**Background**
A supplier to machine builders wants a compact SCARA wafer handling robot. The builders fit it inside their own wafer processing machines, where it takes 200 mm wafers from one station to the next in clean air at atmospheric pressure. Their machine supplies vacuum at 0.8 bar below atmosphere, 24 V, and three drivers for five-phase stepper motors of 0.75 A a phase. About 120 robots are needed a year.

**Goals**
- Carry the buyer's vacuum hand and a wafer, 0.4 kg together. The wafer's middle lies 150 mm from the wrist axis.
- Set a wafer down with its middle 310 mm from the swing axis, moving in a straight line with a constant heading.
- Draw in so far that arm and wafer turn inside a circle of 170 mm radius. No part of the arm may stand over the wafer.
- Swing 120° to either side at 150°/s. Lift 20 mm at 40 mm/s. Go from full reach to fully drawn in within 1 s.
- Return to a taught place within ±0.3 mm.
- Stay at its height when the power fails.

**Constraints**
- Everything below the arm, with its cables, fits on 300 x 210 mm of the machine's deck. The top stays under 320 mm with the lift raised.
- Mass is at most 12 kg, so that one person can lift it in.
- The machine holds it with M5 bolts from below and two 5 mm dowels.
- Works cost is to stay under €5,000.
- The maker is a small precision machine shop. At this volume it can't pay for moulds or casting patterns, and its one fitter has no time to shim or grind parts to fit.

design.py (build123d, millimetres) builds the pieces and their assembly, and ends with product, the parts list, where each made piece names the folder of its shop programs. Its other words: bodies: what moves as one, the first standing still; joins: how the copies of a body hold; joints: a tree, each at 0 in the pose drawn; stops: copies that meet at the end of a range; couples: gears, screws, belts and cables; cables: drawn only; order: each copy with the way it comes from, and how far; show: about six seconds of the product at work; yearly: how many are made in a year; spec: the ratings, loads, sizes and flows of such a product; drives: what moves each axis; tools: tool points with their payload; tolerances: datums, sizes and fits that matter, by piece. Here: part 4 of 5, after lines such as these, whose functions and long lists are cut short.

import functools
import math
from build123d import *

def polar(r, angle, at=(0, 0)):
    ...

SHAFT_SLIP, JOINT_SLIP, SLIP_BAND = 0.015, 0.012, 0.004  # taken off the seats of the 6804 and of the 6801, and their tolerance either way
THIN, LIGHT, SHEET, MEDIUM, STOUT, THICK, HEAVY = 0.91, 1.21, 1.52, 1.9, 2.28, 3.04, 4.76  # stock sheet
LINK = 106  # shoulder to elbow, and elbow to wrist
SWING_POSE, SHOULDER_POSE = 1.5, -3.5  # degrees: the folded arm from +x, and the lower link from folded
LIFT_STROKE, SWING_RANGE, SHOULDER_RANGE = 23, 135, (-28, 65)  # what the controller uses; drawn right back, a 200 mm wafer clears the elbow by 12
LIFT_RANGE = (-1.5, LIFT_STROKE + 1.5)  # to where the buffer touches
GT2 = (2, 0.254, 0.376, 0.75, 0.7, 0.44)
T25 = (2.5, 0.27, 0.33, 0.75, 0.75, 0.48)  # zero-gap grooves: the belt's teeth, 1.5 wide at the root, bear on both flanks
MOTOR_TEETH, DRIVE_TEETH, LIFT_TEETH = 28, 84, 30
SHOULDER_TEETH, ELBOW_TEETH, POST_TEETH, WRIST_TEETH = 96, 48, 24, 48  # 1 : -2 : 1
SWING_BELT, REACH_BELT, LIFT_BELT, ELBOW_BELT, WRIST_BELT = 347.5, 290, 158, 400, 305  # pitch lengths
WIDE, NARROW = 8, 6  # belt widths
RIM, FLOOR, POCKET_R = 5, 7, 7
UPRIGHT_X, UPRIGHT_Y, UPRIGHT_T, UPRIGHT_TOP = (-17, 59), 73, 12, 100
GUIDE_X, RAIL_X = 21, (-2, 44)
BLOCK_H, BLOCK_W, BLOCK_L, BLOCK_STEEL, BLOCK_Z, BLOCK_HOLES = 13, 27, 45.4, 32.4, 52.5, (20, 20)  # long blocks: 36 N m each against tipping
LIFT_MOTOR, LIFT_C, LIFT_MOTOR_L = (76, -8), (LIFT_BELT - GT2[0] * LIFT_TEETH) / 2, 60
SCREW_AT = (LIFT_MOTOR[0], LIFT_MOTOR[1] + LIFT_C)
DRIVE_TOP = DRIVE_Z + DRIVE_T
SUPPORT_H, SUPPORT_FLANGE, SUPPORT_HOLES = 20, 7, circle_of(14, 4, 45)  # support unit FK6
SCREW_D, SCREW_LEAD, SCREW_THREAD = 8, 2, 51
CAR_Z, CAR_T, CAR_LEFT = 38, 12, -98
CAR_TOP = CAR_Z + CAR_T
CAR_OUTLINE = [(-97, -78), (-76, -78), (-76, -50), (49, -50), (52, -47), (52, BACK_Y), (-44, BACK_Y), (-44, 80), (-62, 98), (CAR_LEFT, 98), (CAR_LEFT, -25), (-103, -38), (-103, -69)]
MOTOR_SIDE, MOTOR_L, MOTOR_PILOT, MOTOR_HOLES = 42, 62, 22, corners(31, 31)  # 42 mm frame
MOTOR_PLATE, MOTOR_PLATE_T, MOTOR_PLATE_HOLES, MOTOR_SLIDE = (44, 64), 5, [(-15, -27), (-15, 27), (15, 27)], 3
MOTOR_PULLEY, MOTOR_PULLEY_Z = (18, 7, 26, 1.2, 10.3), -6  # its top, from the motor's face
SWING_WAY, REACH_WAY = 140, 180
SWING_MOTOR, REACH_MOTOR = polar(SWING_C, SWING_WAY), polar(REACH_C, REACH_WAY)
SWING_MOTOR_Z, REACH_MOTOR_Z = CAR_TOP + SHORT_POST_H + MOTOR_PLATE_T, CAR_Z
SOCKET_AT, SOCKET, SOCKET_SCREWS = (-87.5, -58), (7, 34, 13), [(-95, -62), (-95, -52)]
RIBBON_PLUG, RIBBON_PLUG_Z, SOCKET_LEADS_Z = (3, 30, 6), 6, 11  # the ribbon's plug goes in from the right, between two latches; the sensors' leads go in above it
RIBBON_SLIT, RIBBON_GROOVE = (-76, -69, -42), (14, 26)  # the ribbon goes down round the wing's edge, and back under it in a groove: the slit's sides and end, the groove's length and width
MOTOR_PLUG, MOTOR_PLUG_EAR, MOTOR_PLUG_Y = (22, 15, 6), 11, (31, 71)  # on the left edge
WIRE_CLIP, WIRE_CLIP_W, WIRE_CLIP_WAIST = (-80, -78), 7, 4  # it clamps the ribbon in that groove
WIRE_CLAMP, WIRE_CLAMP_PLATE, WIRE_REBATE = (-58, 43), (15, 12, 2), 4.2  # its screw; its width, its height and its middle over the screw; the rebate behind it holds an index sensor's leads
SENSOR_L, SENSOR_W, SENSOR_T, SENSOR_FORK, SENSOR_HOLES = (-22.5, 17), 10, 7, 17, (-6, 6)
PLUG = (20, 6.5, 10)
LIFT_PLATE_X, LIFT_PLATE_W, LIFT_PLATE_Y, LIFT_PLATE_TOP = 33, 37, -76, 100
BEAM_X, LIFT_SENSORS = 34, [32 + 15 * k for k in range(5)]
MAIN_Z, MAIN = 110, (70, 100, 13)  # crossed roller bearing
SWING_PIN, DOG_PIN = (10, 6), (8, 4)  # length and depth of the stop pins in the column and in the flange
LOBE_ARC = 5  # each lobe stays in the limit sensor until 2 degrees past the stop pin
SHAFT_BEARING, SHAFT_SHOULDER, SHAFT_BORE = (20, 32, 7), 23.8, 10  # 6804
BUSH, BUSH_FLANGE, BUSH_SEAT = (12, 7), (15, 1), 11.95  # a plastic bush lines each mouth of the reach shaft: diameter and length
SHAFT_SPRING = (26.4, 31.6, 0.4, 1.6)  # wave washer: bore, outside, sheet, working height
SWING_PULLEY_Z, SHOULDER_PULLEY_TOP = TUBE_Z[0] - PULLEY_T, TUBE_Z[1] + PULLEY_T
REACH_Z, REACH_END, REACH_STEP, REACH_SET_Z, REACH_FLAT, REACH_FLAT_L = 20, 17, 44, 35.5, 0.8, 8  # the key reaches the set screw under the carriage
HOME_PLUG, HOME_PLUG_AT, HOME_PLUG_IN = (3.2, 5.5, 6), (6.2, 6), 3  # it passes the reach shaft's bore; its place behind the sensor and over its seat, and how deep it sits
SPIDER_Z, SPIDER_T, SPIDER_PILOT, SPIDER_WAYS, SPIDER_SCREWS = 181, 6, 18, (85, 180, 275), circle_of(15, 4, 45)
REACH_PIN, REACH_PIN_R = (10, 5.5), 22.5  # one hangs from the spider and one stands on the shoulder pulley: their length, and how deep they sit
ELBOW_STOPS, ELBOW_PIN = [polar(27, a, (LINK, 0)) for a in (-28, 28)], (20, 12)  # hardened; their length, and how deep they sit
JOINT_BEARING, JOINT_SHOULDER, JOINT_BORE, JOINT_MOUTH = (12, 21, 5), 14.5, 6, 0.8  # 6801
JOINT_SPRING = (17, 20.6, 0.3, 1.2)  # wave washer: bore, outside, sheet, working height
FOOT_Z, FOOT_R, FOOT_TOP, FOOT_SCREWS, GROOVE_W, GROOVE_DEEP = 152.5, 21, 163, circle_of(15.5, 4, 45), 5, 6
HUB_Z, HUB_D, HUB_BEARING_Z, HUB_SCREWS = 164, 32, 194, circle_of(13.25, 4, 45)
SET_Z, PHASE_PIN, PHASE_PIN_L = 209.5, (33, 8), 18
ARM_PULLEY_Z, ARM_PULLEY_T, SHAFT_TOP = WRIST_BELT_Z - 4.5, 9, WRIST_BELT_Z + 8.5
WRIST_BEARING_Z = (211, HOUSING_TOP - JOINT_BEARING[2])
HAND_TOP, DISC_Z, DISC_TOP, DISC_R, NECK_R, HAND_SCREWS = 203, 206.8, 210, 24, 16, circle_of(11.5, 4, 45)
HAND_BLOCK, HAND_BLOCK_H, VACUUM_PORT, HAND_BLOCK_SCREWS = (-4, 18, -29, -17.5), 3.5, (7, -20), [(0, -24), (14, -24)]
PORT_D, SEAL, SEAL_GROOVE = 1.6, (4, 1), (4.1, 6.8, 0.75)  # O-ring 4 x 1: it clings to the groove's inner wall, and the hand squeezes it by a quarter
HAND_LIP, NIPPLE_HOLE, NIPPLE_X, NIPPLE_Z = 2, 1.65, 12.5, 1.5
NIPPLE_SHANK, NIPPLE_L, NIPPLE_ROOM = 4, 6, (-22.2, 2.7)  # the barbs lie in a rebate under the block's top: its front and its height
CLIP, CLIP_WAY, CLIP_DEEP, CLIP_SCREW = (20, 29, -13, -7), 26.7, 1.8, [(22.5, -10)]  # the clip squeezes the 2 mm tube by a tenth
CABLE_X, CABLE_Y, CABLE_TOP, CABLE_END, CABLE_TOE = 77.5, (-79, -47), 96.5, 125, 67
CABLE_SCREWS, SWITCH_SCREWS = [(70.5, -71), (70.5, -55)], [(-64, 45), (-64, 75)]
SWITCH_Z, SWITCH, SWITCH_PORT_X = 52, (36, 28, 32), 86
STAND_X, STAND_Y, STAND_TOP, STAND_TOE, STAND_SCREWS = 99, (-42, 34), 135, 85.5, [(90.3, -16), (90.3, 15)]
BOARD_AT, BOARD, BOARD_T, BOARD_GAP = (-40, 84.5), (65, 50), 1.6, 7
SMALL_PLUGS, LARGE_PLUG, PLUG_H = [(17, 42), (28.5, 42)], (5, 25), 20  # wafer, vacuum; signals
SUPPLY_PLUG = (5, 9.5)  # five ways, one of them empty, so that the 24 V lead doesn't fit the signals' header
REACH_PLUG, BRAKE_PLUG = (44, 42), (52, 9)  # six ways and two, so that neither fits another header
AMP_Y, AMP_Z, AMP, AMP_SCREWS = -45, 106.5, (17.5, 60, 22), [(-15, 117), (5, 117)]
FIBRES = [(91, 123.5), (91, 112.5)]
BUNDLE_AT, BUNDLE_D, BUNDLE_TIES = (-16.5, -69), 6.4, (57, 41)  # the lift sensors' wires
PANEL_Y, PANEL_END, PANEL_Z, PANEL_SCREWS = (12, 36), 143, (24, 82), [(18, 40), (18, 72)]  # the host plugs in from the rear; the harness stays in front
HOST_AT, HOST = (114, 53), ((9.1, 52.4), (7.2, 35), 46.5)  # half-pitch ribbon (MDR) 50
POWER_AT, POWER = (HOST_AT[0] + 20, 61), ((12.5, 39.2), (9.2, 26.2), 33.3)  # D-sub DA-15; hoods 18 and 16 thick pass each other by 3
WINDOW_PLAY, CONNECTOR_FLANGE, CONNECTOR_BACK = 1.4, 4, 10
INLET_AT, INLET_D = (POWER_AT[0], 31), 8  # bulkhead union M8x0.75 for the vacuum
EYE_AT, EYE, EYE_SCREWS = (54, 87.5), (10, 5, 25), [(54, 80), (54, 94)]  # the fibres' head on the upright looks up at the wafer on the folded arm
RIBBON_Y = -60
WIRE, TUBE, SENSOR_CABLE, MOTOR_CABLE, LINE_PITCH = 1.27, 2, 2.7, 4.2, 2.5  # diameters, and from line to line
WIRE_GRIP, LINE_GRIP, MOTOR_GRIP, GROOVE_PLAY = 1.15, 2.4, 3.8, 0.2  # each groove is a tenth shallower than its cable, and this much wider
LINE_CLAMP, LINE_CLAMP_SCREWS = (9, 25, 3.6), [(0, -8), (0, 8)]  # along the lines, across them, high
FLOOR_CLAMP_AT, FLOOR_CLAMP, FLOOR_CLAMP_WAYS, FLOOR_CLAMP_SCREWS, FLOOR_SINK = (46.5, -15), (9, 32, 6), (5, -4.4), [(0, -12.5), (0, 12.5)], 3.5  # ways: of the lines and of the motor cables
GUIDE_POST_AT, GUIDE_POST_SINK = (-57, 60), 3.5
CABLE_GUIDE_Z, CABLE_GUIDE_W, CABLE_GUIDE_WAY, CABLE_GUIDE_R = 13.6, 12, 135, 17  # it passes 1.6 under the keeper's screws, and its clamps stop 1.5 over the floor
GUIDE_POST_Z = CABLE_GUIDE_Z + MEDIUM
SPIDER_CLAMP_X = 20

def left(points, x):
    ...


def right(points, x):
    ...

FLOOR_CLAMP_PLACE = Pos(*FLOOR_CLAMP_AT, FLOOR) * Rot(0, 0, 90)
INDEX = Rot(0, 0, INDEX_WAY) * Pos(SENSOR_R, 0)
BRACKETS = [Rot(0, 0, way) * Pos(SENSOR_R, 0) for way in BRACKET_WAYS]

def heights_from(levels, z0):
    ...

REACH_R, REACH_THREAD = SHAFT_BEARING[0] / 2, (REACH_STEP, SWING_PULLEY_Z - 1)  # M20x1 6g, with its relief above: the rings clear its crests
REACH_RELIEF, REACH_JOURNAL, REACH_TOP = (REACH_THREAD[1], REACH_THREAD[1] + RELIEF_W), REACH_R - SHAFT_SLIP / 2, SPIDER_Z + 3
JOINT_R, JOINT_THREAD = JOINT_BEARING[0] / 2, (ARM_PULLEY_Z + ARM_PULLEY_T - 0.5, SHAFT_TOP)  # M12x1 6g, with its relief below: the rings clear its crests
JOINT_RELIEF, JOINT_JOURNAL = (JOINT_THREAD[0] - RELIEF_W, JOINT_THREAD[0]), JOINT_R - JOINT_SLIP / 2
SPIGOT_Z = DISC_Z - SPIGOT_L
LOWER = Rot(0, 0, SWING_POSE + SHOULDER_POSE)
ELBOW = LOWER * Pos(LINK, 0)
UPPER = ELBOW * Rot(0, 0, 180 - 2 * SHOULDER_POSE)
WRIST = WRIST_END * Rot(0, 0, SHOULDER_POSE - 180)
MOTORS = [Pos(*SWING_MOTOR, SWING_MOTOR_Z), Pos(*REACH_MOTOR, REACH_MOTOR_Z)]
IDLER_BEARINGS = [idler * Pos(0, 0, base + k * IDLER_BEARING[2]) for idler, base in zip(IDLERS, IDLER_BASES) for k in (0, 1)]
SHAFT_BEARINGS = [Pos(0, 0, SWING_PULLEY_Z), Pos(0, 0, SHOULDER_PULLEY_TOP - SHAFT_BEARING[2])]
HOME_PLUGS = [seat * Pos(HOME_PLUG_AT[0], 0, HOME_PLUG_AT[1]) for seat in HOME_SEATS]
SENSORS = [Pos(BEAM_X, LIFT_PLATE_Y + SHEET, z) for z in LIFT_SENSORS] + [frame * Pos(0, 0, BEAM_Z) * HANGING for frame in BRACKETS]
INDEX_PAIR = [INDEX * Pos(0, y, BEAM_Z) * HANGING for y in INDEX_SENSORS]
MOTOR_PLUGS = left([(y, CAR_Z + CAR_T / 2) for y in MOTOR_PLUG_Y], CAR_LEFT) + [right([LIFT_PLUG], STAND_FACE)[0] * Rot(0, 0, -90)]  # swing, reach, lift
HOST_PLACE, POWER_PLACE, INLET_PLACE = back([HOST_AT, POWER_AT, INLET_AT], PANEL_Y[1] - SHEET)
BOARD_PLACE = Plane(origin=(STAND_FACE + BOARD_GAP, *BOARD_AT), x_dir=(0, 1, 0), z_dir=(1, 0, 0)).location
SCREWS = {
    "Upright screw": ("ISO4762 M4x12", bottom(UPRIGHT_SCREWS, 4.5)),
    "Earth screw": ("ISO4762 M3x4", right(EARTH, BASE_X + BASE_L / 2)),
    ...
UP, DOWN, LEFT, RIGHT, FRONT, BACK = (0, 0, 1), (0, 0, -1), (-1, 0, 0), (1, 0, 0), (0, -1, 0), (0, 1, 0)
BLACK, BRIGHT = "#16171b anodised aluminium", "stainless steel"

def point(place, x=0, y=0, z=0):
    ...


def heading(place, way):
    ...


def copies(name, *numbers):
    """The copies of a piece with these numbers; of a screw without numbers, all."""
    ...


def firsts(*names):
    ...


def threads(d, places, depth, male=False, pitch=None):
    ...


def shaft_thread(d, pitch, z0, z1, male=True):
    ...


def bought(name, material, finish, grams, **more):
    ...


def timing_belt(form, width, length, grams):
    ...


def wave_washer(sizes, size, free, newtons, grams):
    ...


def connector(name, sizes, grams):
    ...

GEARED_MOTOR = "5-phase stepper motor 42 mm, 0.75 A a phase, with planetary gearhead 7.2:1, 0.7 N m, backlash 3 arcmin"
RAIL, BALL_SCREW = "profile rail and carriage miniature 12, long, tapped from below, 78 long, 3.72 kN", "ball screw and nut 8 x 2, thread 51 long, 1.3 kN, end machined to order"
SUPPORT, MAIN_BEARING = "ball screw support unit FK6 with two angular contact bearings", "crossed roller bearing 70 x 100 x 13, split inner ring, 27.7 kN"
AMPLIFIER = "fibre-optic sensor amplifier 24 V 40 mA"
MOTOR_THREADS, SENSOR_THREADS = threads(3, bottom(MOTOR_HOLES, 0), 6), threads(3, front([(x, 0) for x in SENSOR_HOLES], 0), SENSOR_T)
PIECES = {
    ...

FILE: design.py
    "Lift belt": timing_belt(GT2, NARROW, LIFT_BELT, 1.2),
    "Screw support": bought(SUPPORT, "steel", "blackened steel", 65),
    "Screw support bearing": bought(SUPPORT, "bearing steel", "ground steel", 12),
    "Ball screw lock nut": {"bought": "ISO4035 M6x0.75"},
    "Ball screw": bought(BALL_SCREW, "bearing steel", "bright steel", 28, threads=shaft_thread(6, 0.75, -SUPPORT_H - 6, -SUPPORT_H + 1)),
    "Ball nut": bought(BALL_SCREW, "bearing steel", "grey steel", 19),
    "Geared motor": bought(GEARED_MOTOR, "steel", "#26272b paint", 337, threads=MOTOR_THREADS),
    "Geared motor shaft": bought(GEARED_MOTOR, "steel", "bright steel", 13),
    "Motor pulley": bought(f"timing pulley T2.5 with zero-gap grooves, {MOTOR_TEETH} teeth, {WIDE} mm belt, bore 8", "aluminium", "aluminium", 14, threads=threads(3, right([(0, MOTOR_PULLEY[1] / 2)], MOTOR_PULLEY[0] / 2), 5)),
    "Swing belt": timing_belt(T25, WIDE, SWING_BELT, 4),
    "Reach belt": timing_belt(T25, WIDE, REACH_BELT, 3.5),
    "Elbow belt": timing_belt(T25, WIDE, ELBOW_BELT, 4.6),
    "Wrist belt": timing_belt(T25, NARROW, WRIST_BELT, 2.6),
    "Lead clip": bought("self-adhesive lead clip", "PA6", "#d8381c plastic", 0.7),
    "Slot sensor": bought("slotted photo-interrupter 24 V 15 mA with plug tongue", "PC", "black plastic", 4, threads=SENSOR_THREADS),
    "Swing limit sensor": bought("shallow slotted photo-interrupter 24 V 15 mA with plug tongue", "PC", "black plastic", 3.6, threads=SENSOR_THREADS),
    "Index sensor": bought("long slotted photo-interrupter 24 V 15 mA with plug tongue", "PC", "black plastic", 5),
    "Sensor plug": bought("3-way sensor plug, 2.5 mm pitch, keyed", "PA6", "#ebe8d8 plastic", 1.2),
    **{f"Reach {job} sensor": bought("slotted photo-interrupter 24 V 15 mA with 3-way socket", "PC", "black plastic", 3) for job in ("home", "limit")},
    "Reach sensor plug": bought("3-way sensor plug, 1.25 mm pitch, keyed, with friction lock, 1 A", "PA6", "#ebe8d8 plastic", 0.1),
    "Shaft bush": bought(f"flanged plastic bush {SHAFT_BORE} x {BUSH[0]} x {BUSH[1]}, flange {BUSH_FLANGE[0]} x {BUSH_FLANGE[1]}, rounded mouth", "acetal (POM)", "#e4e4e0 plastic", 0.4),
    "Ribbon socket": bought("20-way ribbon cable socket and plug, keyed and latched, 1 A", "PBT-GF30", "black plastic", 5),
    "Motor plug": bought("5-way wire-to-wire plug and socket with mounting ear, 2.5 mm pitch, keyed and latched, 3 A", "PA6", "black plastic", 2.4),
    "Main bearing inner ring": bought(MAIN_BEARING, "bearing steel", "ground steel", 150),
    "Main bearing outer ring": bought(MAIN_BEARING, "bearing steel", "ground steel", 200),
    # the 6804 and 6801 are ordered with radial clearance C3, as their pressed seats close the outer rings
    **{f"{name} {ring} ring": {"bought": f"BEARING {size}"} for name, size in (("Shaft bearing", 6804), ("Joint bearing", 6801), ("Idler", 688)) for ring in ("inner", "outer")},
    "Shaft wave washer": wave_washer(SHAFT_SPRING, 6804, 3, 50, 0.74),
    "Joint wave washer": wave_washer(JOINT_SPRING, 6801, 1.9, 30, 0.25),
    "Shaft nut": bought("bearing lock nut M20x1, 26 across flats", "stainless steel", BRIGHT, 12, threads=shaft_thread(20, 1, -6, 0, False)),
    "Bearing nut": bought("hexagon lock nut M12x1, 15 across flats", "stainless steel", BRIGHT, 1.6, threads=shaft_thread(12, 1, 0, 2.5, False)),
    "Key": bought("parallel key DIN 6885 A 2 x 2 x 6", "steel", "bright steel", 0.2),
    "Nipple": bought("barbed tube stub 1.6 x 10 for tube 2 x 1.2", "stainless steel", BRIGHT, 0.09),
    "Port seal": {"bought": f"ORING {SEAL[0]}x{SEAL[1]}"},
    "Vacuum switch": bought("vacuum pressure switch 24 V 20 mA with through port", "PBT-GF30", "#35353a plastic", 60, threads=threads(3, left([(y - CABLE_Y[0] - 1, z - SWITCH_Z) for y, z in SWITCH_SCREWS], 0), 8)),
    "Amplifier head": bought(AMPLIFIER, "ABS", "#cfc394 plastic", 8),
    "Amplifier window": bought(AMPLIFIER, "PC", "#b98458 plastic", 3),
    "Amplifier body": bought(AMPLIFIER, "ABS", "black plastic", 18, threads=threads(3, right([(y - AMP_Y, z - AMP_Z) for y, z in AMP_SCREWS], 0), 8)),
    "Fibre ferrule": bought("fibre ferrule 3 x 17", "stainless steel", BRIGHT, 0.8),
    "Fibre head": bought("flat reflective fibre head with lenses, range 300 mm, two fibres of 2.2 mm", "ABS", "black plastic", 1.5),
    "Board spacer": bought(f"round spacer M3, 6 x {BOARD_GAP}", "PA6", "black plastic", 0.2),
    **{f"{name} plug": bought(f"{ways}-way header and plug, 2.5 mm pitch, keyed, 3 A", "PA6", "#ebe8d8 plastic", round(0.33 * ways, 1)) for name, ways in (("Brake", 2), ("Small", 3), ("Large", 4), ("Supply", 5), ("Reach", 6))},
    "Host connector": connector("50-way half-pitch ribbon (MDR) panel connector, keyed, 1 A", HOST, 14),
    "Motor connector": connector("15-way D-sub panel connector DA-15, 5 A a contact", POWER, 9),
    "Jack screw": bought("hexagon jack screw M2.5 x 5, 4.5 across flats", "brass", "nickel", 0.7, threads=shaft_thread(2.5, None, -5, 0) + shaft_thread(2.5, None, 1, 4.5, False)),
    "Vacuum inlet": bought("push-in bulkhead union M8x0.75 for 3 mm tube", "brass", "nickel", 9, threads=shaft_thread(INLET_D, 0.75, 0, 11)),
    "Inlet nut": bought("thin panel nut M8x0.75, hexagon 10, 2 thick, brass", "brass", "nickel", 0.69, threads=shaft_thread(INLET_D, 0.75, 0, 2, False)),
    "Cable band": bought("wrap-round cable marker sleeve, 11 long", "PVC", "#bcc6da plastic", 0.2, flexible=True),
    **{f"{name} tie": bought("cable tie 3.6 x 140, nylon, 180 N", "pa66", "natural white nylon", grams, flexible=True) for name, grams in (("Harness", 0.6), ("Foot", 0.6), ("Fold", 0.6), ("Wire", 0.3))},
    "Dowel": {"bought": "ISO2338 3x10"},
    **{f"{name} pin": bought(f"hardened dowel pin 3 m6 x {length}, steel, ISO 8734", "hardened steel, 60 HRC", "ground steel", round(0.055 * length, 2))
       for name, (length, _) in (("Swing stop", SWING_PIN), ("Swing dog", DOG_PIN), ("Reach stop", REACH_PIN), ("Elbow stop", ELBOW_PIN))},
    "Phase pin": {"bought": f"ISO2338 3x{PHASE_PIN_L}"},
    "Washer M3": {"bought": "ISO7089 M3", "finish": "blackened steel"},
    "Washer M4": {"bought": "ISO7089 M4", "finish": "blackened steel"},
    **{name: {"bought": size, "finish": "blackened steel"} for name, (size, _) in SCREWS.items()},
}
PIECES["Reach shaft"]["threads"] = shaft_thread(20, 1, *heights_from(REACH_THREAD, REACH_Z))
PIECES["Elbow post"]["threads"] = shaft_thread(12, 1, *heights_from(JOINT_THREAD, FOOT_Z))
PIECES["Wrist shaft"]["threads"] = shaft_thread(12, 1, *heights_from(JOINT_THREAD, SPIGOT_Z))


def slip_seats(r, shoulder, seats, origin):
    """The drawing of a shaft: its datums are the shoulder and the seat beside it."""
    return {"general": "ISO 2768-mK", "datums": [[r + 1, 0, shoulder - origin], [-r, 0, seats[0] - origin]],
            "features": [{"at": [-r, 0, z - origin], "size": [-SLIP_BAND, SLIP_BAND], "ra": 0.4} for z in seats]}


TOLERANCES = {
    "Reach shaft": slip_seats(REACH_JOURNAL, SHOULDER_PULLEY_TOP, [place.position.Z + SHAFT_BEARING[2] / 2 for place in SHAFT_BEARINGS[::-1]], REACH_Z),
    "Elbow post": slip_seats(JOINT_JOURNAL, HUB_Z, [z + JOINT_BEARING[2] / 2 for z in (HUB_Z, HUB_BEARING_Z, ARM_PULLEY_Z)], FOOT_Z),
    "Wrist shaft": slip_seats(JOINT_JOURNAL, WRIST_BEARING_Z[0], [z + JOINT_BEARING[2] / 2 for z in WRIST_BEARING_Z], SPIGOT_Z),
}

LOWER_PAIR, UPPER_PAIR = (1, 2), (3, 4)
BODIES = {
    "frame": firsts("Base plate"),
    "carriage": [*firsts("Carriage plate", "Back plate", "Buffer pin", "Lift buffer", "Ball nut", "Nut block", "Swing motor plate", "Motor plate", "Swing belt", "Reach belt", "Lead clip", "Sensor deck", "Index block",
                         "Swing limit sensor", "Lift flag", "Ribbon socket", "Wire clip", "Wire clamp", "Guide post", "Cable guide", "Hub column", "Main bearing inner ring", "Clamp ring"),
                 *(c for name in ("Rail block", "Geared motor", "Motor plug", "Motor plug screw", "Index sensor", "Swing stop pin", "Line clamp", "Line clamp screw", "Guide post screw", "Cable guide screw") for c in copies(name, 1, 2)),
                 *copies("Standoff", 5, 6), *copies("Short standoff", 1, 2, 3),
                 *copies("Sensor bracket", 1, 2, 3), *copies("Slot sensor", 6, 7), *copies("Sensor plug", *range(6, 11)), *copies("Dowel", 3, 4), *copies("Washer M4", *range(1, 7)), *copies("Washer M3", *range(15, 23)),
                 *(c for name in ("Ball nut", "Block", "Back plate", "Nut block", "Column", "Motor", "Motor plate", "Deck", "Bracket", "Index block", "Swing sensor", "Index sensor", "Clip", "Clamp ring") for c in copies(f"{name} screw"))],
    "lift screw": [*firsts("Ball screw", "Screw support bearing", "Ball screw lock nut"), "Lift pulley-2", "Pulley set screw-2"],
    "lift rotor": firsts("Lift motor shaft", "Lift pulley", "Pulley set screw"),
    "swing rotor": [*firsts("Geared motor shaft", "Motor pulley"), "Pulley set screw-3"],
    "reach rotor": ["Geared motor shaft-2", "Motor pulley-2", "Pulley set screw-4"],
    "hub": [*firsts("Hub drum", "Hub flange", "Swing flag", "Main bearing outer ring", "Swing shaft", "Swing pulley", "Shoulder pulley", "Shaft wave washer", "Reach flag", "Swing dog pin", "Reach stop pin"), *copies("Shaft bearing outer ring", 1, 2),
            "Belt keeper-2", *copies("Keeper screw", 4, 5, 6), *(c for name in ("Flange", "Swing shaft", "Pulley", "Reach flag") for c in copies(f"{name} screw"))],
    "lower link": [*firsts("Lower link", "Lower lid", "Spider", "Shoulder ring", "Reach shaft", "Reach sleeve", "Shaft nut", "Reach pulley", "Belt keeper", "Reach home sensor", "Reach limit sensor", "Elbow belt", "Idler post", "Idler screw",
                           "Elbow post", "Elbow sleeve", "Elbow spacer", "Post pulley", "Key", "Bearing nut"),
                   *(c for name in ("Shaft bearing inner ring", "Joint bearing inner ring", "Idler inner ring", "Idler foot screw", "Elbow stop pin", "Home block", "Reach sensor plug", "Shaft bush") for c in copies(name, *LOWER_PAIR)),
                   *copies("Dowel", 5, 6), *copies("Washer M3", 11, 12), "Washer M4-7", *copies("Keeper screw", 1, 2, 3), "Reach stop pin-2", *copies("Line clamp", 3, 4), *copies("Line clamp screw", 3, 4, 5, 6),
                   *(c for name in ("Reach set screw", "Home sensor screw", "Ring screw", "Post screw", "Spider bolt", "Spider screw", "Lower lid screw") for c in copies(name))],
    "elbow idler": copies("Idler outer ring", *LOWER_PAIR),
    "upper link": [*firsts("Upper link", "Upper deck", "Upper lid", "Elbow hub", "Hub sleeve", "Elbow collar", "Wrist housing", "Wrist belt", "Tall idler post", "Phase pin"), *copies("Joint bearing outer ring", 1, 2, 3, 4),
                   *copies("Joint wave washer", 1, 2), "Idler screw-2", "Washer M4-8", *copies("Washer M3", 13, 14), *copies("Idler foot screw", *UPPER_PAIR), *copies("Idler inner ring", *UPPER_PAIR),
                   *(c for name in ("Hub", "Collar", "Elbow set", "Housing", "Upper deck", "Upper lid") for c in copies(f"{name} screw"))],
    "wrist idler": copies("Idler outer ring", *UPPER_PAIR),
    "hand": [*firsts("Hand plate", "Port seal", "Wrist shaft", "Wrist sleeve", "Wrist pulley", "Hand block", "Tube clip", "Nipple"), "Key-2", "Bearing nut-2", *copies("Belt flange", 1, 2), *copies("Joint bearing inner ring", *UPPER_PAIR),
             *(c for name in ("Belt flange", "Hand plate", "Hand block") for c in copies(f"{name} screw"))],
}


def joined(how, pieces, seats):
    return [[piece, seat, how] for piece, seat in zip(pieces, seats * len(pieces) if len(seats) == 1 else seats)]


SLOT_SENSORS = copies("Slot sensor", *range(1, 8)) + firsts("Swing limit sensor")
BOARD_PLUGS = copies("Small plug", 1, 2) + firsts("Large plug", "Supply plug", "Reach plug", "Brake plug")
JOINS = [
    *joined("press", copies("Dowel", *range(1, 7)), firsts("Base plate", "Base plate", "Carriage plate", "Carriage plate", "Lower link", "Lower link")),
    *joined("press", copies("Swing stop pin", 1, 2) + firsts("Swing dog pin", "Phase pin"), firsts("Hub column", "Hub column", "Hub flange", "Upper link")),
    *joined("press", copies("Elbow stop pin", 1, 2), firsts("Lower link")),
    *joined("press", copies("Reach stop pin", 1, 2), firsts("Shoulder pulley", "Spider")),
    *joined("press", copies("Shaft bush", 1, 2), firsts("Reach shaft")),
    *joined("press", firsts("Buffer pin", "Lift buffer", "Port seal"), firsts("Back plate", "Buffer pin", "Hand plate")),
    *joined("press", ["Shaft bearing outer ring-2", *copies("Joint bearing outer ring", 2, 4)], firsts("Shoulder pulley", "Elbow hub", "Wrist housing")),
    *joined("press", copies("Sensor plug", *range(1, 11)), SLOT_SENSORS + copies("Index sensor", 1, 2)),  # they plug in and hold by their contacts
    *joined("press", copies("Reach sensor plug", 1, 2), firsts("Reach home sensor", "Reach limit sensor")),  # they plug in and hold by their friction locks
    *joined("glue", firsts("Nipple", "Hand plate"), firsts("Hand block")),  # anaerobic sealant makes both vacuum-tight
    *joined("press", copies("Fibre ferrule", 1, 2), firsts("Amplifier head")),  # the amplifier's lever clamps them
    *joined("solder", BOARD_PLUGS, firsts("Interface board")),
    *joined("glue", firsts("Lead clip"), ["Geared motor-2"]),
    *joined("tie", [*copies("Harness tie", 1, 2), "Foot tie-1"], firsts("Cable bracket")),
]


def hinge(name, on, moves, place, **more):
    return {"name": name, "type": "hinge", "on": on, "moves": moves, "at": point(place), "axis": UP, **more}


SHOULDER_TURN = [end - SHOULDER_POSE for end in SHOULDER_RANGE]
JOINTS = [
    {"name": "lift", "type": "slide", "on": "frame", "moves": "carriage", "at": [GUIDE_X, UPRIGHT_Y, BLOCK_Z], "axis": UP, "range": LIFT_RANGE},  # buffer to buffer: the controller keeps 1.5 off each end
    hinge("swing", "carriage", "hub", Pos(0, 0, MAIN_Z), range=[side * SWING_RANGE for side in (-1, 1)]),
    hinge("shoulder", "hub", "lower link", Pos(0, 0, SHOULDER_PULLEY_TOP), range=SHOULDER_TURN),
    hinge("elbow", "lower link", "upper link", ELBOW * Pos(0, 0, HUB_BEARING_Z), range=[-2 * a for a in SHOULDER_TURN[::-1]]),
    hinge("wrist", "upper link", "hand", WRIST * Pos(0, 0, WRIST_BEARING_Z[0]), range=SHOULDER_TURN),
    hinge("lift screw", "frame", "lift screw", Pos(*SCREW_AT, DRIVE_TOP)),
    hinge("lift rotor", "frame", "lift rotor", Pos(*LIFT_MOTOR, DRIVE_TOP)),
    hinge("swing rotor", "carriage", "swing rotor", MOTORS[0]),
    hinge("reach rotor", "carriage", "reach rotor", MOTORS[1]),
    hinge("elbow idler", "lower link", "elbow idler", IDLER_BEARINGS[1]),
    hinge("wrist idler", "upper link", "wrist idler", IDLER_BEARINGS[3]),
]
COUPLES = [
    {"follows": "lift screw", "drive": "lift", "ratio": -360 / SCREW_LEAD, "between": firsts("Ball screw", "Ball nut"), "unit": True},
    {"follows": "lift rotor", "drive": "lift screw", "between": copies("Lift pulley", 1, 2), "belt": "Lift belt-1", "ratio": 1},
    {"follows": "swing rotor", "drive": "swing", "between": firsts("Motor pulley", "Swing pulley"), "belt": "Swing belt-1", "ratio": DRIVE_TEETH / MOTOR_TEETH},
    # the reach motor turns with swing and shoulder together, as its belt runs from the carriage; only the shoulder's share is coupled
    {"follows": "reach rotor", "drive": "shoulder", "between": ["Motor pulley-2", "Reach pulley-1"], "belt": "Reach belt-1", "ratio": DRIVE_TEETH / MOTOR_TEETH},
    # both arm belts are open; each rides on its link round a pulley that stands still, so the next joint turns against the link
    {"follows": "elbow", "drive": "shoulder", "between": firsts("Elbow hub", "Shoulder pulley"), "belt": "Elbow belt-1", "ratio": -SHOULDER_TEETH / ELBOW_TEETH},
    {"follows": "wrist", "drive": "elbow", "between": firsts("Wrist pulley", "Post pulley"), "belt": "Wrist belt-1", "ratio": -POST_TEETH / WRIST_TEETH},
]


def put(pieces, way=None, travel=30):
    return {"put": pieces, **({"from": list(way), "travel": travel} if way else {})}


def laid(pieces, how="wound"):  # an endless belt is slipped on slack, before its motor or idler is screwed down; nothing stands inside its loop but its pulleys
    return {"put": pieces, "in_place": how}


def group(name, steps, way, travel):
    """Built aside, then put in."""
    return [{"group": name, "steps": steps}, put([f"@{name}"], way, travel)]


def bearing(name, n):
    return [f"{name} inner ring-{n}", f"{name} outer ring-{n}"]


def motor_steps(n, plate):
    return [put([f"Geared motor-{n}", f"Geared motor shaft-{n}"]), put(firsts(plate), DOWN), put(copies("Motor screw", *range(4 * n - 3, 4 * n + 1)), DOWN),
            put([f"Motor pulley-{n}"], DOWN), put([f"Pulley set screw-{n + 2}"], RIGHT)]


def idler_steps(n, post):
    steps = [put(firsts(post)), put(bearing("Idler", 2 * n - 1), UP), put(bearing("Idler", 2 * n), UP), put([f"Washer M4-{6 + n}"], UP), put([f"Idler screw-{n}"], UP)]
    return [*group(f"idler {n}", steps, UP, 60), put(copies("Washer M3", 9 + 2 * n, 10 + 2 * n), UP, 50), put(copies("Idler foot screw", 2 * n - 1, 2 * n), UP, 60)]


def sensor_steps(n, frame):
    """A swing sensor goes on its bracket, with two screws and its plug."""
    return [put([SLOT_SENSORS[n - 1]], heading(frame, LEFT)), put(copies("Swing sensor screw", 2 * n - 11, 2 * n - 10), heading(frame, RIGHT)), put([f"Sensor plug-{n}"], DOWN)]


BASE_STEPS = [
    put(firsts("Base plate")), put(copies("Dowel", 1, 2), UP), put(copies("Earth screw"), RIGHT),
    put(firsts("Lift sensor plate"), UP), put(copies("Foot screw", 1, 2), UP, 100), put(copies("Slot sensor", *range(1, 6)), BACK), put(copies("Washer M3", *range(1, 11)), FRONT), put(copies("Lift sensor screw"), FRONT),
    put(copies("Sensor plug", *range(1, 6)), LEFT),
    put(firsts("Board stand"), UP), put(copies("Stand screw"), UP, 140), put(copies("Standoff", 1, 2, 3, 4), UP, 140),
    *group("lift drive", [
        put(firsts("Drive plate")), put(firsts("Screw support", "Screw support bearing"), UP, 70), put(copies("Support screw"), UP, 70),
        *group("ball screw", [put(firsts("Ball screw", "Ball nut")), put(firsts("Nut block"), UP, 50), put(copies("Ball nut screw"), DOWN, 60)], UP, 90),
        put(firsts("Ball screw lock nut"), DOWN), put(firsts("Lift motor", "Lift motor shaft"), UP),
        *group("lift belt", [put(copies("Lift pulley", 1, 2)), laid(firsts("Lift belt"))], DOWN, 30), put(copies("Pulley set screw", 1, 2), RIGHT), put(copies("Lift motor screw"), DOWN)], UP, 140),
]
HUB_STEPS = [
    put(firsts("Hub flange")), put(["Swing dog pin-1"], UP), put(firsts("Main bearing inner ring", "Main bearing outer ring"), UP),
    *group("column", [put(firsts("Hub column")), put(copies("Swing stop pin", 1, 2), UP, 40)], DOWN, 40),
    put(firsts("Clamp ring"), UP), put(copies("Clamp ring screw"), UP), put(firsts("Hub drum"), UP), put(firsts("Swing flag"), DOWN, 70), put(copies("Flange screw"), DOWN, 80),
    put(firsts("Swing shaft"), UP, 90), put(copies("Swing shaft screw"), UP, 40), put(firsts("Swing pulley"), DOWN), put(copies("Pulley screw", 1, 2, 3, 4), DOWN), laid(firsts("Swing belt")),
    *group("shoulder pulley", [put(firsts("Shoulder pulley")), put(["Reach stop pin-1"], UP), put(bearing("Shaft bearing", 2), UP), put(["Belt keeper-2"], DOWN), put(copies("Keeper screw", 4, 5, 6), DOWN)], UP, 30), put(copies("Pulley screw", 5, 6, 7, 8), UP),
    *group("reach shaft", [put(firsts("Reach shaft")), put(["Shaft bush-1"], DOWN), put(["Shaft bush-2"], UP)], UP, 170),
    put(firsts("Reach sleeve"), DOWN, 160), put(firsts("Shaft wave washer"), DOWN, 50), put(bearing("Shaft bearing", 1), DOWN, 50), put(firsts("Shaft nut"), DOWN, 40),
    put(firsts("Reach pulley"), DOWN), put(copies("Reach set screw"), heading(LOWER, RIGHT), 50),
]
CARRIAGE_STEPS = [
    put(firsts("Carriage plate")), put(copies("Dowel", 3, 4), BACK, 60),
    put(firsts("Lift flag", "Ribbon socket"), UP), put(copies("Clip screw", 1, 2, 3, 4), UP, 50), put(firsts("Guide post"), DOWN), put(copies("Guide post screw"), UP),
    put(copies("Motor plug", 1, 2), LEFT), put(copies("Motor plug screw", 1, 2), LEFT), put(copies("Standoff", 5, 6) + copies("Short standoff", 1, 2, 3), UP),
    *group("hub", HUB_STEPS, UP, 120), put(copies("Column screw"), DOWN, 40),
    # the swing motor's pulley is lowered into the slack belt, and the motor is drawn outward
    {"group": "swing motor", "steps": motor_steps(1, "Swing motor plate")}, {"put": ["@swing motor"], "path": [point(Rot(0, 0, SWING_WAY), -MOTOR_SLIDE / 2), [0, 0, 25], point(Rot(0, 0, SWING_WAY), 80)]},
    put(copies("Washer M4", 1, 2, 3), UP, 70), put(copies("Motor plate screw", 1, 2, 3), UP, 80),
    *group("reach motor", motor_steps(2, "Motor plate"), DOWN, 90), laid(firsts("Reach belt")), put(copies("Washer M4", 4, 5, 6), DOWN), put(copies("Motor plate screw", 4, 5, 6), DOWN, 40),
    put(firsts("Belt keeper"), DOWN), put(copies("Keeper screw", 1, 2, 3), DOWN),
    put(firsts("Lead clip"), UP), put(firsts("Sensor deck"), UP, 70), put(copies("Deck screw"), UP),
    *(step for k, frame in enumerate(BRACKETS) for step in group(f"swing sensor {k + 1}", [put([f"Sensor bracket-{k + 1}"]), *sensor_steps(6 + k, frame)], UP, 80)),
    put(copies("Washer M3", *range(15, 21)), UP, 50), put(copies("Bracket screw"), UP, 50),
    *group("index sensors", [put(firsts("Index block")), put(copies("Index sensor", 1, 2), heading(INDEX, LEFT)), put(copies("Index sensor screw"), heading(INDEX, LEFT)), put(copies("Sensor plug", 9, 10), DOWN)], UP, 80),
    put(copies("Washer M3", 21, 22), UP, 70), put(copies("Index block screw"), UP, 70),
    # The finished leads go on while the underside is open. The ribbon is latched in, and each clamp closes on its cables:
    put(firsts("Wire clip"), DOWN), put(copies("Clip screw", 5, 6), DOWN), put(firsts("Wire clamp"), FRONT), put(["Clip screw-7"], FRONT),
    # the motor cables are plugged in and laid in the post; the tube and the reach sensors' cables, small plugs first, are pushed up the reach shaft
    put(firsts("Cable guide"), DOWN), put(["Line clamp-1"], DOWN), put(copies("Cable guide screw"), DOWN), put(["Line clamp-2"], DOWN), put(copies("Line clamp screw", 1, 2), DOWN),
]
LIFT_STEPS = [  # the upright lies on its back while the rails are set on its ledge
    put(firsts("Upright")), put(["Rail-1", "Rail block-1"], FRONT), put(["Rail-2", "Rail block-2"], FRONT), put(copies("Rail screw"), BACK),
    *group("back plate", [put(firsts("Back plate")), put(firsts("Buffer pin"), BACK), put(firsts("Lift buffer"), BACK)], FRONT, 40), put(copies("Block screw"), FRONT),
    *group("carriage", CARRIAGE_STEPS, FRONT, 60), put(copies("Back plate screw"), BACK, 60), put(firsts("Fibre head"), BACK), put(copies("Fibre head screw"), BACK),
]
LOWER_STEPS = [
    put(firsts("Lower link")), put(copies("Dowel", 5, 6) + copies("Elbow stop pin", 1, 2), UP), put(firsts("Shoulder ring"), DOWN), put(copies("Ring screw"), UP, 60),
    put(copies("Home block", 1, 2), UP, 50), put(firsts("Reach home sensor", "Reach limit sensor"), UP, 40), put(copies("Home sensor screw"), UP, 50),
    *group("elbow", [
        put(firsts("Elbow post")), put(bearing("Joint bearing", 1), UP, 90), put(["Joint wave washer-1"], UP, 90), put(firsts("Elbow sleeve"), UP, 90), put(firsts("Hub sleeve"), UP, 90),
        *group("elbow hub", [put(firsts("Elbow hub")), put(bearing("Joint bearing", 2), DOWN, 45)], UP, 90),
        put(firsts("Elbow spacer"), UP, 60), put(["Key-1"], heading(ELBOW, RIGHT)), put(firsts("Post pulley"), UP), put(["Bearing nut-1"], UP)], UP, 60),
    put(copies("Post screw"), DOWN),
]
SHOULDER_STEPS = [  # the link is open and stands round the shoulder pulley, so the belt is laid on both pulleys in sight
    laid(firsts("Elbow belt")), {"put": firsts("Reach flag"), "turn": {"at": [0, 0, 0], "axis": UP, "angle": LOBE_ARC}, "from": UP, "travel": 40}, put(copies("Reach flag screw"), UP),
    *idler_steps(1, "Idler post"), *group("spider", [put(firsts("Spider")), put(["Reach stop pin-2"], DOWN)], UP, 30), put(copies("Spider bolt") + copies("Spider screw"), UP),
    # the lines come up through the spider; they are plugged in, and clamped untwisted with the link in the middle of its travel
    put(copies("Reach sensor plug", 1, 2), UP), put(copies("Line clamp", 3, 4), UP), put(copies("Line clamp screw", 3, 4, 5, 6), UP), put(firsts("Lower lid"), UP, 70), put(copies("Lower lid screw"), UP),
]
UPPER_STEPS = [
    put(firsts("Upper link")), put(["Phase pin-1"], UP, 60), put(firsts("Elbow collar"), DOWN), put(copies("Collar screw"), UP, 70),
    *group("wrist housing", [put(firsts("Wrist housing")), put(bearing("Joint bearing", 4), UP)], DOWN, 40), put(copies("Housing screw"), DOWN),
    *group("hand", [
        put(firsts("Hand plate")), put(firsts("Port seal"), DOWN), put(firsts("Hand block", "Tube clip"), UP), put(copies("Hand block screw"), DOWN), put(firsts("Nipple"), heading(WRIST, RIGHT)),
        put(firsts("Wrist shaft"), UP), put(copies("Hand plate screw"), DOWN), put(bearing("Joint bearing", 3), UP, 50), put(firsts("Wrist sleeve"), UP, 50), put(["Joint wave washer-2"], UP, 50)], DOWN, 60),
    {"put": ["Key-2"], "path": [heading(WRIST, (4, 0, 0)), [0, 0, 40]]},
    *group("wrist pulley", [put(firsts("Wrist pulley")), put(["Belt flange-1"], DOWN), put(copies("Belt flange screw", 1, 2, 3), DOWN), put(["Belt flange-2"], UP), put(copies("Belt flange screw", 4, 5, 6), UP)], UP, 40),
    put(["Bearing nut-2"], UP),
]
ORDER = [
    *BASE_STEPS,
    *group("lift", LIFT_STEPS, UP, 140), put(copies("Upright screw"), DOWN), put(copies("Nut block screw"), BACK, 50), put(copies("Washer M4", 9, 10, 11, 12), UP, 110), put(copies("Drive plate screw"), UP, 110),
    {"put": firsts("Floor clamp"), "path": [[0, 0, 4.5], [0, -35, 0], [90, 0, 0]]}, put(copies("Floor clamp screw"), DOWN),  # over the cables, which now lie on the floor
    *group("vacuum switch", [put(firsts("Cable bracket")), put(firsts("Vacuum switch"), RIGHT, 60), put(copies("Switch screw"), LEFT)], UP, 140), put(copies("Foot screw", 3, 4), UP, 140),
    put(firsts("Amplifier body", "Amplifier window", "Amplifier head"), UP, 40), put(["Motor plug-3"], RIGHT), put([*copies("Amplifier screw"), "Motor plug screw-3"], RIGHT), put(copies("Fibre ferrule", 1, 2), FRONT),
    *group("panel", [put(firsts("Connector panel")), put(firsts("Host connector", "Motor connector", "Vacuum inlet"), FRONT), put(copies("Jack screw", 1, 2, 3, 4) + firsts("Inlet nut"), BACK)], RIGHT, 40),
    put(copies("Connector screw"), RIGHT, 50),
    put(copies("Board spacer", 1, 2, 3, 4), RIGHT), *group("board", [put(firsts("Interface board")), put(BOARD_PLUGS, RIGHT)], RIGHT, 30), put(copies("Board screw"), RIGHT, 40),
    *group("lower link", LOWER_STEPS, UP, 70), *SHOULDER_STEPS,
    *group("upper link", UPPER_STEPS, UP, 60), put(copies("Hub screw"), UP, 60), put(copies("Elbow set screw"), heading(UPPER, BACK)), laid(firsts("Wrist belt")), *idler_steps(2, "Tall idler post"),
    put(firsts("Upper deck"), UP), put(copies("Upper deck screw"), UP), put(firsts("Upper lid"), UP), put(copies("Upper lid screw"), UP),
    laid(copies("Harness tie", 1, 2) + firsts("Cable band", "Foot tie", "Fold tie") + copies("Wire tie", 1, 2), "tied"),
]


# Supply and signals. The host's cabinet holds the controller, the three 5-phase drivers and the stop button, which cuts the drivers and the brake's command.
#   motors, 0.75 A a phase and up to 1.5 A in each of five leads: drivers -> motor connector (5 A) -> a round cable of 5 x 0.34 mm2 each -> motor plugs 1 swing, 2 reach, 3 lift (3 A) -> leads
#   24 V, 0.5 A: host connector -> supply plug -> fuse and reverse diode on the interface board -> brake 85 mA, vacuum switch 20 mA, amplifier 40 mA, two reach sensors 30 mA
#   24 V, 0.15 A for the ten slot sensors, fused in the host: host connector -> both ribbons
#   five swing sensors: host connector -> 20-way ribbon -> socket on the carriage -> leads; five lift sensors: host connector -> 15-way ribbon
#   brake: command on the supply plug -> transistor -> brake plug
#   amplifier: small plug 1; vacuum switch: small plug 2; reach home and limit sensors: reach plug -> two cables up the reach shaft -> a keyed plug on each; their four signals -> large plug -> host connector
#   wafer sensing: amplifier -> two fibres -> head on the upright
#   earth: the motor connector's shell -> green-yellow wire -> a screw in the base plate
#   vacuum: the host's valve -> vacuum inlet -> vacuum switch -> tube through the three hollow shafts -> hand block -> sealed port in the hand plate
def cable(d, finish, *stops):
    """Stops are (body, point) or (body, point, heading); without a heading it runs from the stop before toward the one after."""
    places = [Vector(stop[1]) for stop in stops]
    ways = [Vector(stop[2]) if len(stop) > 2 else (b - p).normalized() + (p - a).normalized() for stop, a, p, b in zip(stops, places[:1] + places, places, places[1:] + places[-1:])]
    return {"d": d, "finish": finish, "through": [[stop[0], [round(v, 2) for v in p], [round(v, 3) for v in way.normalized()]] for stop, p, way in zip(stops, places, ways)]}


def fixed(*stops):
    return [("frame", *stop) if isinstance(stop[0], (tuple, list, Vector)) else ("frame", stop) for stop in stops]


def lifted(*stops):
    return [("carriage", *stop[1:]) for stop in fixed(*stops)]


def bent(radius, *corners):
    """Stops along straight runs from corner to corner, with a bend of this radius at each."""
    corners = [Vector(corner) for corner in corners]
    ways = [(b - a).normalized() for a, b in zip(corners, corners[1:])]
    stops = [(corners[0], ways[0])]
    for corner, before, after in zip(corners[1:], ways, ways[1:]):
        half = math.radians(before.get_angle(after)) / 2
        leg, sag = radius * math.tan(half), radius / math.cos(half) - radius
        middle = [(corner + (after - before).normalized() * sag, before + after)] if before.get_angle(after) > 45 else []
        stops += [(corner - before * leg, before), *middle, (corner + after * leg, after)]
    stops.append((corners[-1], ways[-1]))
    return [stop for stop, following in zip(stops, stops[1:]) if (following[0] - stop[0]).length > 0.6] + stops[-1:]


def beside(stops, by):
    """The stops of a line that runs level with these, on their right."""
    return [(at + way.cross(Vector(UP)).normalized() * by, way) for at, way in stops]


def carried(body, place, stops):
    return [(body, point(place, *at), heading(place, way)) for at, way in stops]


BEND = 3.6  # of the cables between their clamps, in diameters
WIRING_SIDE = PANEL_Y[1] - SHEET - CONNECTOR_BACK
GREY, SHEATH = "#a9a7b1 plastic", "#1b1b1d rubber"
CORES = ("#7a4028 plastic", "#15151a plastic", "#2a35a8 plastic", "#e4e4e0 plastic")
PHASES = ("#2a58c0 plastic", "#c8242a plastic", "#e8862a plastic", "#2c9a5a plastic", "#e4e4e0 plastic")


def into(connector, dx, dz, lead=14):
    """The last stops of a wire, on the wiring side of a connector."""
    return [((connector[0] + dx, y, connector[1] + dz), BACK) for y in (WIRING_SIDE - lead, WIRING_SIDE)]


def harness(layer, across):
    """One way of a ribbon from the foot of the cable bracket, over it and back to the host connector; layer 1 lies on layer 0."""
    up, y = WIRE * 1.1 * layer, RIBBON_Y + across
    return fixed(((56, y - 1.5, 16.2 + up), RIGHT), ((66.4 - up, y - 3.5, 27), UP), ((66.4 - up, y, 92), UP), ((84, y, 107 + up), RIGHT), ((116, y, 106.6 + up), RIGHT),
                 ((145, RIBBON_Y + 0.8 * across, 118 + 0.6 * across + up), (1, 0, 0.15)), ((151.5 + up, RIBBON_Y + 2 + 0.8 * across, 111 + 0.6 * across), (0, 0.3, -1)),
                 ((140 + up, -30 + 0.7 * across, 80 + 0.7 * across - up), (-0.5, 0.6, -0.6)), *into(HOST_AT, up - 2.6, across))

def carriage_way(across):
    """From the latched plug round the wing's edge and through the wire clip; then a loop that peels off the floor as the carriage rises."""
    y, down, held = SOCKET_AT[1] + across, sum(RIBBON_SLIT[:2]) / 2, CAR_Z + WIRE_GRIP / 2
    plug, free, loop = (SOCKET_AT[0] + SOCKET[0] / 2 + RIBBON_PLUG[0], y, CAR_TOP + RIBBON_PLUG_Z), WIRE_CLIP[0] + WIRE_CLIP_W / 2 - WIRE_CLIP_WAIST, 10.5
    return cable(WIRE, GREY, *lifted(*bent(down - plug[0], plug, (down, y, plug[2]), (down, y, CAR_Z + 7))[:-1], *bent(BEND * WIRE, (down, y, CAR_Z + 7), (down, y, held), (free, y, held))[1:],
                                     *bent(loop, (free, y, held), (free - loop, y, held), (free - loop, y, held - loop))[1:]),
                 *fixed(((-14, y + 1, 11), (1, 0, 0.16)), ((8, RIBBON_Y + across, 16.2), RIGHT)), *harness(0, across))


def lift_sensor_way(k):
    z, (x, y) = LIFT_SENSORS[k // 3] + 2.5 * (k % 3 - 1), polar(2.3, 36 * k, BUNDLE_AT) if k < 10 else polar(1.1, 72 * k, BUNDLE_AT)
    across, end = WIRE * (k - 9.5), BEAM_X + SENSOR_L[0] - PLUG[0]
    loop = [((end, LIFT_PLATE_Y + SHEET + 3.5, z), LEFT), ((x - 0.12 * max(z - BUNDLE_TIES[0] - 8, 0), y, z - 9), DOWN)]
    tied = [((x, y, at), DOWN) for at in BUNDLE_TIES if at < z - 13]
    return cable(WIRE, GREY, *fixed(*loop, *tied, ((-2, RIBBON_Y + across, 16.2 + WIRE * 1.1), RIGHT)), *harness(1, across))


def swing_sensor_lead(sensor, k, d=WIRE, across=0):
    """From a sensor's plug over the ribbon to the socket. The outer index sensor's leads, the longest, pass behind the wire clamp."""
    (x, y, z), edge, close = point(sensor, SENSOR_L[0] - PLUG[0], 3.5, across), CAR_OUTLINE[2][1] + WIRE_GRIP / 2, 0.55 * across
    socket = (SOCKET_AT[0] + SOCKET[0] / 2, SOCKET_AT[1] + (14, 10, 6, -8, -2)[k] + close, CAR_TOP + SOCKET_LEADS_Z)
    held = [((WIRE_CLAMP[0] + side * WIRE_CLAMP_PLATE[0] / 2, edge, CAR_TOP - WIRE_REBATE / 2 + close), LEFT) for side in (1, -1)]
    bows = [[((x + 3, y - 8, CAR_TOP + 5.5), (0.1, -1, 0))], [((x - 2, y - 5, CAR_TOP + 6.5), (-0.6, -1, 0))], [((x - 6.5, y - 1, CAR_TOP + 5.5), LEFT)], [((x - 8, y - 2.5, CAR_TOP + 5.5 + close), LEFT)],
            [((x + 0.5, y + 10, CAR_TOP + 0.5 + close), (0, 1, -0.3)), *held, ((-70.3 + 0.3 * close, edge - 5 + 0.6 * close, CAR_TOP + 2 + close), (-0.3, -1, 1))]]
    return cable(d, GREY, *lifted(((x, y, z), DOWN), *bows[k], (socket, LEFT)))


def plug_end(place, way, ways, turned=False):
    """Where one wire leaves a plug of the board."""
    along = 2.5 * (way - (ways - 1) / 2)
    return point(BOARD_PLACE * Pos(*place), *((0, along) if turned else (along, 0)), BOARD_T + PLUG_H)


def plug_lead(place, ways, turned, reach, *run, d=4.2, cores=None):
    """A sheathed cable and the cores that fan out from its end to a plug; reach: from the plug to that end."""
    end = Vector(plug_end(place, (ways - 1) / 2, ways)) + Vector(reach)
    way = Vector(reach[0] / 2, 2 * reach[1], 2 * reach[2])
    return [cable(d, SHEATH, ("frame", end, way), *run), *(cable(1.2, CORES[k], *fixed((plug_end(place, core, ways, turned), RIGHT), (end, way))) for k, core in enumerate(cores or range(ways)))]


def over_bracket(layer, far, y):
    """A round cable from the rear onto the cable bracket's far end, along it and down round its corner."""
    gap, turn = 2.45 + MOTOR_CABLE * layer, BEND * MOTOR_CABLE
    x, z, radius = CABLE_X - 1.8 - gap, CABLE_TOP + gap, gap + 6.3
    return fixed(*bent(turn, (far, y + turn, z), (far, y, z), (far - turn, y, z)), *bent(radius, (far - turn, y, z), (x, y, z), (x, y, z - radius))[1:])


def plug_lead_end(n, side, across=0):
    """Where a wire leaves a motor plug: side 1 toward the motor, -1 toward the host."""
    return point(MOTOR_PLUGS[n], side * MOTOR_PLUG[0] / 2, across, MOTOR_PLUG[2] / 2)


def through_floor_clamp(way, across, grip):
    """Where a cable goes into the floor clamp, where it comes out, and where its bow leaves the floor: the later, the farther out it lies."""
    y = way - across
    return [point(FLOOR_CLAMP_PLACE, along, y, grip / 2 + rise) for along, rise in ((-FLOOR_CLAMP[0] / 2, 0), (FLOOR_CLAMP[0] / 2, 0), (21 - 1.5 * y, 0.5))]


def motor_cable(n):
    """From the motor connector over the bracket to the floor clamp, in a free bow behind the hub to the post, and from there to its plug."""
    x, y, low, across = CABLE_X - 4.25, -75.5 + 4.5 * n, -54.5 + 4.5 * n, MOTOR_CABLE * (n - 0.5)
    start = [(at, FRONT) for at, _ in into(POWER_AT, 0, 9 * n, 8)[::-1]]
    clamp, *bow = through_floor_clamp(FLOOR_CLAMP_WAYS[1], across, MOTOR_GRIP)
    lying, post, plug = FLOOR + MOTOR_CABLE / 2, Vector(*GUIDE_POST_AT, GUIDE_POST_Z + MOTOR_GRIP / 2) + (0, across, 0), plug_lead_end(n, -1)
    return cable(MOTOR_CABLE, SHEATH, *fixed(*start, ((141 - 4.5 * n, -28, 96), (0, -1, 0.25))), *over_bracket(0, 141.5 - 4.5 * n, y),
                 *fixed(((x, y + 1, 67 + 3 * n), DOWN), *bent(BEND * MOTOR_CABLE, (x, low, 26 + 3 * n), (x, low, lying + 1), (clamp[0], -33 + 3.5 * n, lying), clamp), *((at, BACK) for at in bow)),
                 *lifted(*bent(BEND * MOTOR_CABLE, post + (LINE_CLAMP[0] / 2, 0, 0), post - (12, 0, 0), (*plug[:2], post.Z), plug)))


def shaft_line(across, grip):
    """One of the three lines: from the floor clamp in a free bow to the post, round to the cable guide and up into the reach shaft."""
    (x, y), z, radius = GUIDE_POST_AT, CABLE_GUIDE_Z - grip / 2, BEND * SENSOR_CABLE
    turn, side = radius + LINE_PITCH, Vector(polar(across, CABLE_GUIDE_WAY + 90))
    far, near, foot = x - LINE_CLAMP[0] / 2 - turn, y - 2 * turn, Vector(*polar(CABLE_GUIDE_R - LINE_CLAMP[0] / 2, CABLE_GUIDE_WAY), z)
    level = bent(turn, (x + LINE_CLAMP[0] / 2, y, z), (far, y, z), (far, near, z), (near / math.tan(math.radians(CABLE_GUIDE_WAY)), near, z), foot)
    return [*fixed(*((at, BACK) for at in through_floor_clamp(FLOOR_CLAMP_WAYS[0], across, grip)[1:])),
            *lifted(*beside(level, across), *bent(radius, foot + side, side + (0, 0, z), side + (0, 0, z + radius))[1:])]


def reach_sensor_lead(k):
    """From the reach plug to the floor clamp, up the reach shaft beside the tube, through the clamp on the spider and down to its plug."""
    across, y, x, radius = LINE_PITCH * (2 * k - 1), -76 + 3 * k, CABLE_X - 8.45, BEND * SENSOR_CABLE
    clamp, lying, over = through_floor_clamp(FLOOR_CLAMP_WAYS[0], across, LINE_GRIP)[0], FLOOR + SENSOR_CABLE / 2, SPIDER_Z + SPIDER_T + SENSOR_CABLE / 2
    plug = Vector(point(LOWER.inverse() * HOME_PLUGS[k], z=HOME_PLUG[2]))
    lower = bent(radius, (0.5, -across, over - radius), (0.5, -across, over), (-SPIDER_CLAMP_X - 16, -across, over), (-SPIDER_CLAMP_X - 16, -12 * across, plug.Z + radius), plug + (0, 0, radius), plug)
    return plug_lead(REACH_PLUG, 6, False, (12 + 3 * k, -3, -6), *fixed(((143 - 3 * k, -38, 105), (-0.2, -1, -0.2))), *over_bracket(1, 142 - 3 * k, y),
                     *fixed(((x, y + 1, 56), DOWN), *bent(radius, (x, -63 + 3.5 * k, 24), (x, -63 + 3.5 * k, lying), (clamp[0], -41 + 2 * k, lying), clamp)),
                     *shaft_line(across, LINE_GRIP), *carried("lower link", LOWER, lower), d=SENSOR_CABLE, cores=range(3 * k, 3 * k + 3))


def vacuum_tube():
    low, high, clipped, over, radius = FOOT_Z + 3.5, HAND_TOP + NIPPLE_Z, HAND_TOP + CLIP_DEEP / 2, SPIDER_Z + SPIDER_T + TUBE / 2, BEND * TUBE
    clamp = through_floor_clamp(FLOOR_CLAMP_WAYS[0], 0, CLIP_DEEP)[0]
    fall = bent(radius, (SWITCH_PORT_X, SWITCH_REAR, 79), (SWITCH_PORT_X, -42, 79), (72, -42, 79), (63, -43, 45), (53, -43, 25), (clamp[0], -33, 15), (clamp[0], -25, clamp[2]), clamp)
    lower = [*bent(radius, (0, 0, over - radius), (0, 0, over), (SPIDER_CLAMP_X + 12, 0, over)), ((LINK - FOOT_R - 2, 0, low), RIGHT), *bent(radius, (LINK - radius, 0, low), (LINK, 0, low), (LINK, 0, SHAFT_TOP))]
    upper = [((8, 0, SHAFT_TOP + 7.5), RIGHT), ((LINK - 8, 0, SHAFT_TOP + 7.5), RIGHT)]
    hand = [*bent(radius, (0, 0, SHAFT_TOP), (0, 0, high), (CLIP_WAY - 7, 0, high)), ((CLIP_WAY, CLIP[3], clipped), FRONT), ((CLIP_WAY, CLIP[2], clipped), FRONT),
            ((NIPPLE_X + NIPPLE_L + 1, VACUUM_PORT[1], high), LEFT), ((NIPPLE_X + 1, VACUUM_PORT[1], high), LEFT)]
    return cable(TUBE, "#28321e plastic", *fixed(*fall), *shaft_line(0, CLIP_DEEP), *carried("lower link", LOWER, lower), *carried("upper link", UPPER, upper), *carried("hand", WRIST, hand))


SWITCH_REAR, LIFT_MOTOR_FRONT, CLIP_RING = CABLE_Y[0] + 1 + SWITCH[1], LIFT_MOTOR[1] - MOTOR_SIDE / 2, (REACH_MOTOR[0] - MOTOR_SIDE / 2 - 5.5, 0)
CLIP_Z, EYE_Y = REACH_MOTOR_Z + MOTOR_L - 18, UPRIGHT_Y + UPRIGHT_T + EYE[1] / 2
CABLES = [
    *(carriage_way(WIRE * (k - 9.5)) for k in range(20)),
    *(lift_sensor_way(k) for k in range(15)),
    cable(WIRE, GREY, *fixed(((BUNDLE_AT[0], BUNDLE_AT[1] - 2.5, BUNDLE_TIES[1]), DOWN), ((-17, -74, 21), (0.3, 0, -1)))),  # a spare way
    cable(2.6, SHEATH, *fixed(((-17, -74, 21), (0.3, 0, -1)), ((-12, -74, 10), (0.5, 0, -1)))),  # and its cap
    *(swing_sensor_lead(sensor, k, 2) for k, sensor in enumerate(SENSORS[5:])),
    *(swing_sensor_lead(sensor, 3 + k, WIRE, across) for k, sensor in enumerate(INDEX_PAIR) for across in (-2.5, 0, 2.5)),
    *(cable(1.2, finish, *lifted(((SWING_MOTOR[0] - MOTOR_SIDE / 2 - 1, SWING_MOTOR[1] - 4 + 2 * k, SWING_MOTOR_Z + 46), LEFT), ((-103.5 + 0.9 * k, 50, 96 - k), (0, -0.5, -1)),
                                 (plug_lead_end(0, 1, 2.5 * k - 5), DOWN))) for k, finish in enumerate(PHASES)),
    *(cable(1.2, finish, *lifted(((CLIP_RING[0] + 4.5, 7.5 + 1.3 * k, CLIP_Z + 13), LEFT), ((*polar(1.3, 72 * k, CLIP_RING), CLIP_Z + 7), DOWN), ((*polar(1.3, 72 * k, CLIP_RING), CLIP_Z - 1), DOWN),
                                 ((-96, 24, 57 + 1.3 * k), BACK), ((-98, 56, 57.5 + 1.3 * k), BACK), (plug_lead_end(1, 1, 2.5 * k - 5), DOWN))) for k, finish in enumerate(PHASES)),
    *(cable(1.2, finish, *fixed(((88, LIFT_MOTOR_FRONT, 53 + 2 * k), FRONT), ((STAND_X, -41, 55 + 2 * k), RIGHT), (plug_lead_end(2, 1, 5 - 2.5 * k), BACK))) for k, finish in enumerate(PHASES)),
    *(motor_cable(n) for n in (0, 1)),
    cable(MOTOR_CABLE, SHEATH, *fixed((plug_lead_end(2, -1), BACK), ((106, 10, 50), DOWN), ((120, 4, 36), (1, -0.3, 0)), ((POWER_AT[0], 9, 45), (0, 0.7, 1)), into(POWER_AT, 0, -9)[1])),
    *plug_lead(SMALL_PLUGS[0], 3, False, (12, -2, -7), *fixed(((149, -20, 98), (0, 0.8, -1)), ((150, 14, 98), (0, 1, 0.2)), ((134, 40, 104), (-1, 0.4, 0.3)), ((106, 42, 114), LEFT), ((90, AMP_Y + AMP[1], AMP_Z + 10), FRONT))),
    *plug_lead(SMALL_PLUGS[1], 3, False, (13, 0, -6), *fixed(((149, -14, 102), DOWN), ((132, -24, 76), (-1, -0.4, -0.3)), ((108, SWITCH_REAR, 70), FRONT))),
    *(lead for k in (0, 1) for lead in reach_sensor_lead(k)),
    *plug_lead(BRAKE_PLUG, 2, False, (9, -6, 1), *fixed(((135, -30, CABLE_TOP + 6.65), FRONT)), *over_bracket(1, 135, -68), *fixed(((71, -51, 68), BACK), ((80, LIFT_MOTOR_FRONT + 1, 72), BACK))),
    *plug_lead(LARGE_PLUG, 4, True, (8, 5, -2), *fixed(((135, -10, 80), (-0.6, 0.7, -0.6)), *into(HOST_AT, 1.5, 15, 10))),
    *plug_lead(SUPPLY_PLUG, 5, True, (6, 4, -4), *fixed(((130, -12, 52), (-0.5, 0.6, -0.8)), *into(HOST_AT, 1.5, -15, 10)), cores=range(4)),
    *(cable(2.2, "black plastic", *fixed(((x, AMP_Y - 12.5, z), FRONT), ((x + 14, -66 - k, 117 - 2.5 * k), RIGHT), ((130, -50, 119 - 3 * k), (0.6, 1, 0.1)), ((139, -26, 103 - 3 * k), (0, 1, -0.4)), ((140, 22, 93 - 3 * k), (-0.2, 1, 0)),
                                         ((104, 68, 90 - 3 * k), (-1, 0.8, -0.3)), ((70, EYE_Y, 60 - 4 * k), LEFT), ((EYE_AT[0] + 2.5 - 5 * k, EYE_Y, EYE_AT[1] - EYE[2] / 2), UP))) for k, (x, z) in enumerate(FIBRES)),
    cable(3, "#59683f plastic", *fixed(((SWITCH_PORT_X, SWITCH_REAR, 45), BACK), ((97, -39, 45), (1, 0.3, 0)), ((123, -16, 35), (0.5, 1, -0.3)), (point(INLET_PLACE, z=-13), BACK))),
    cable(2, "#7fa32c plastic", *fixed((into(POWER_AT, 3, -12)[1][0], FRONT), ((124, 14, 26), (-0.8, 0, -1)), ((106, 26, 16), LEFT), ((STAND_X - 2, 26, 14), LEFT), ((STAND_SCREWS[1][0], STAND_SCREWS[1][1] + 2.7, FLOOR + THICK + 1), FRONT))),  # earth
    vacuum_tube(),
]
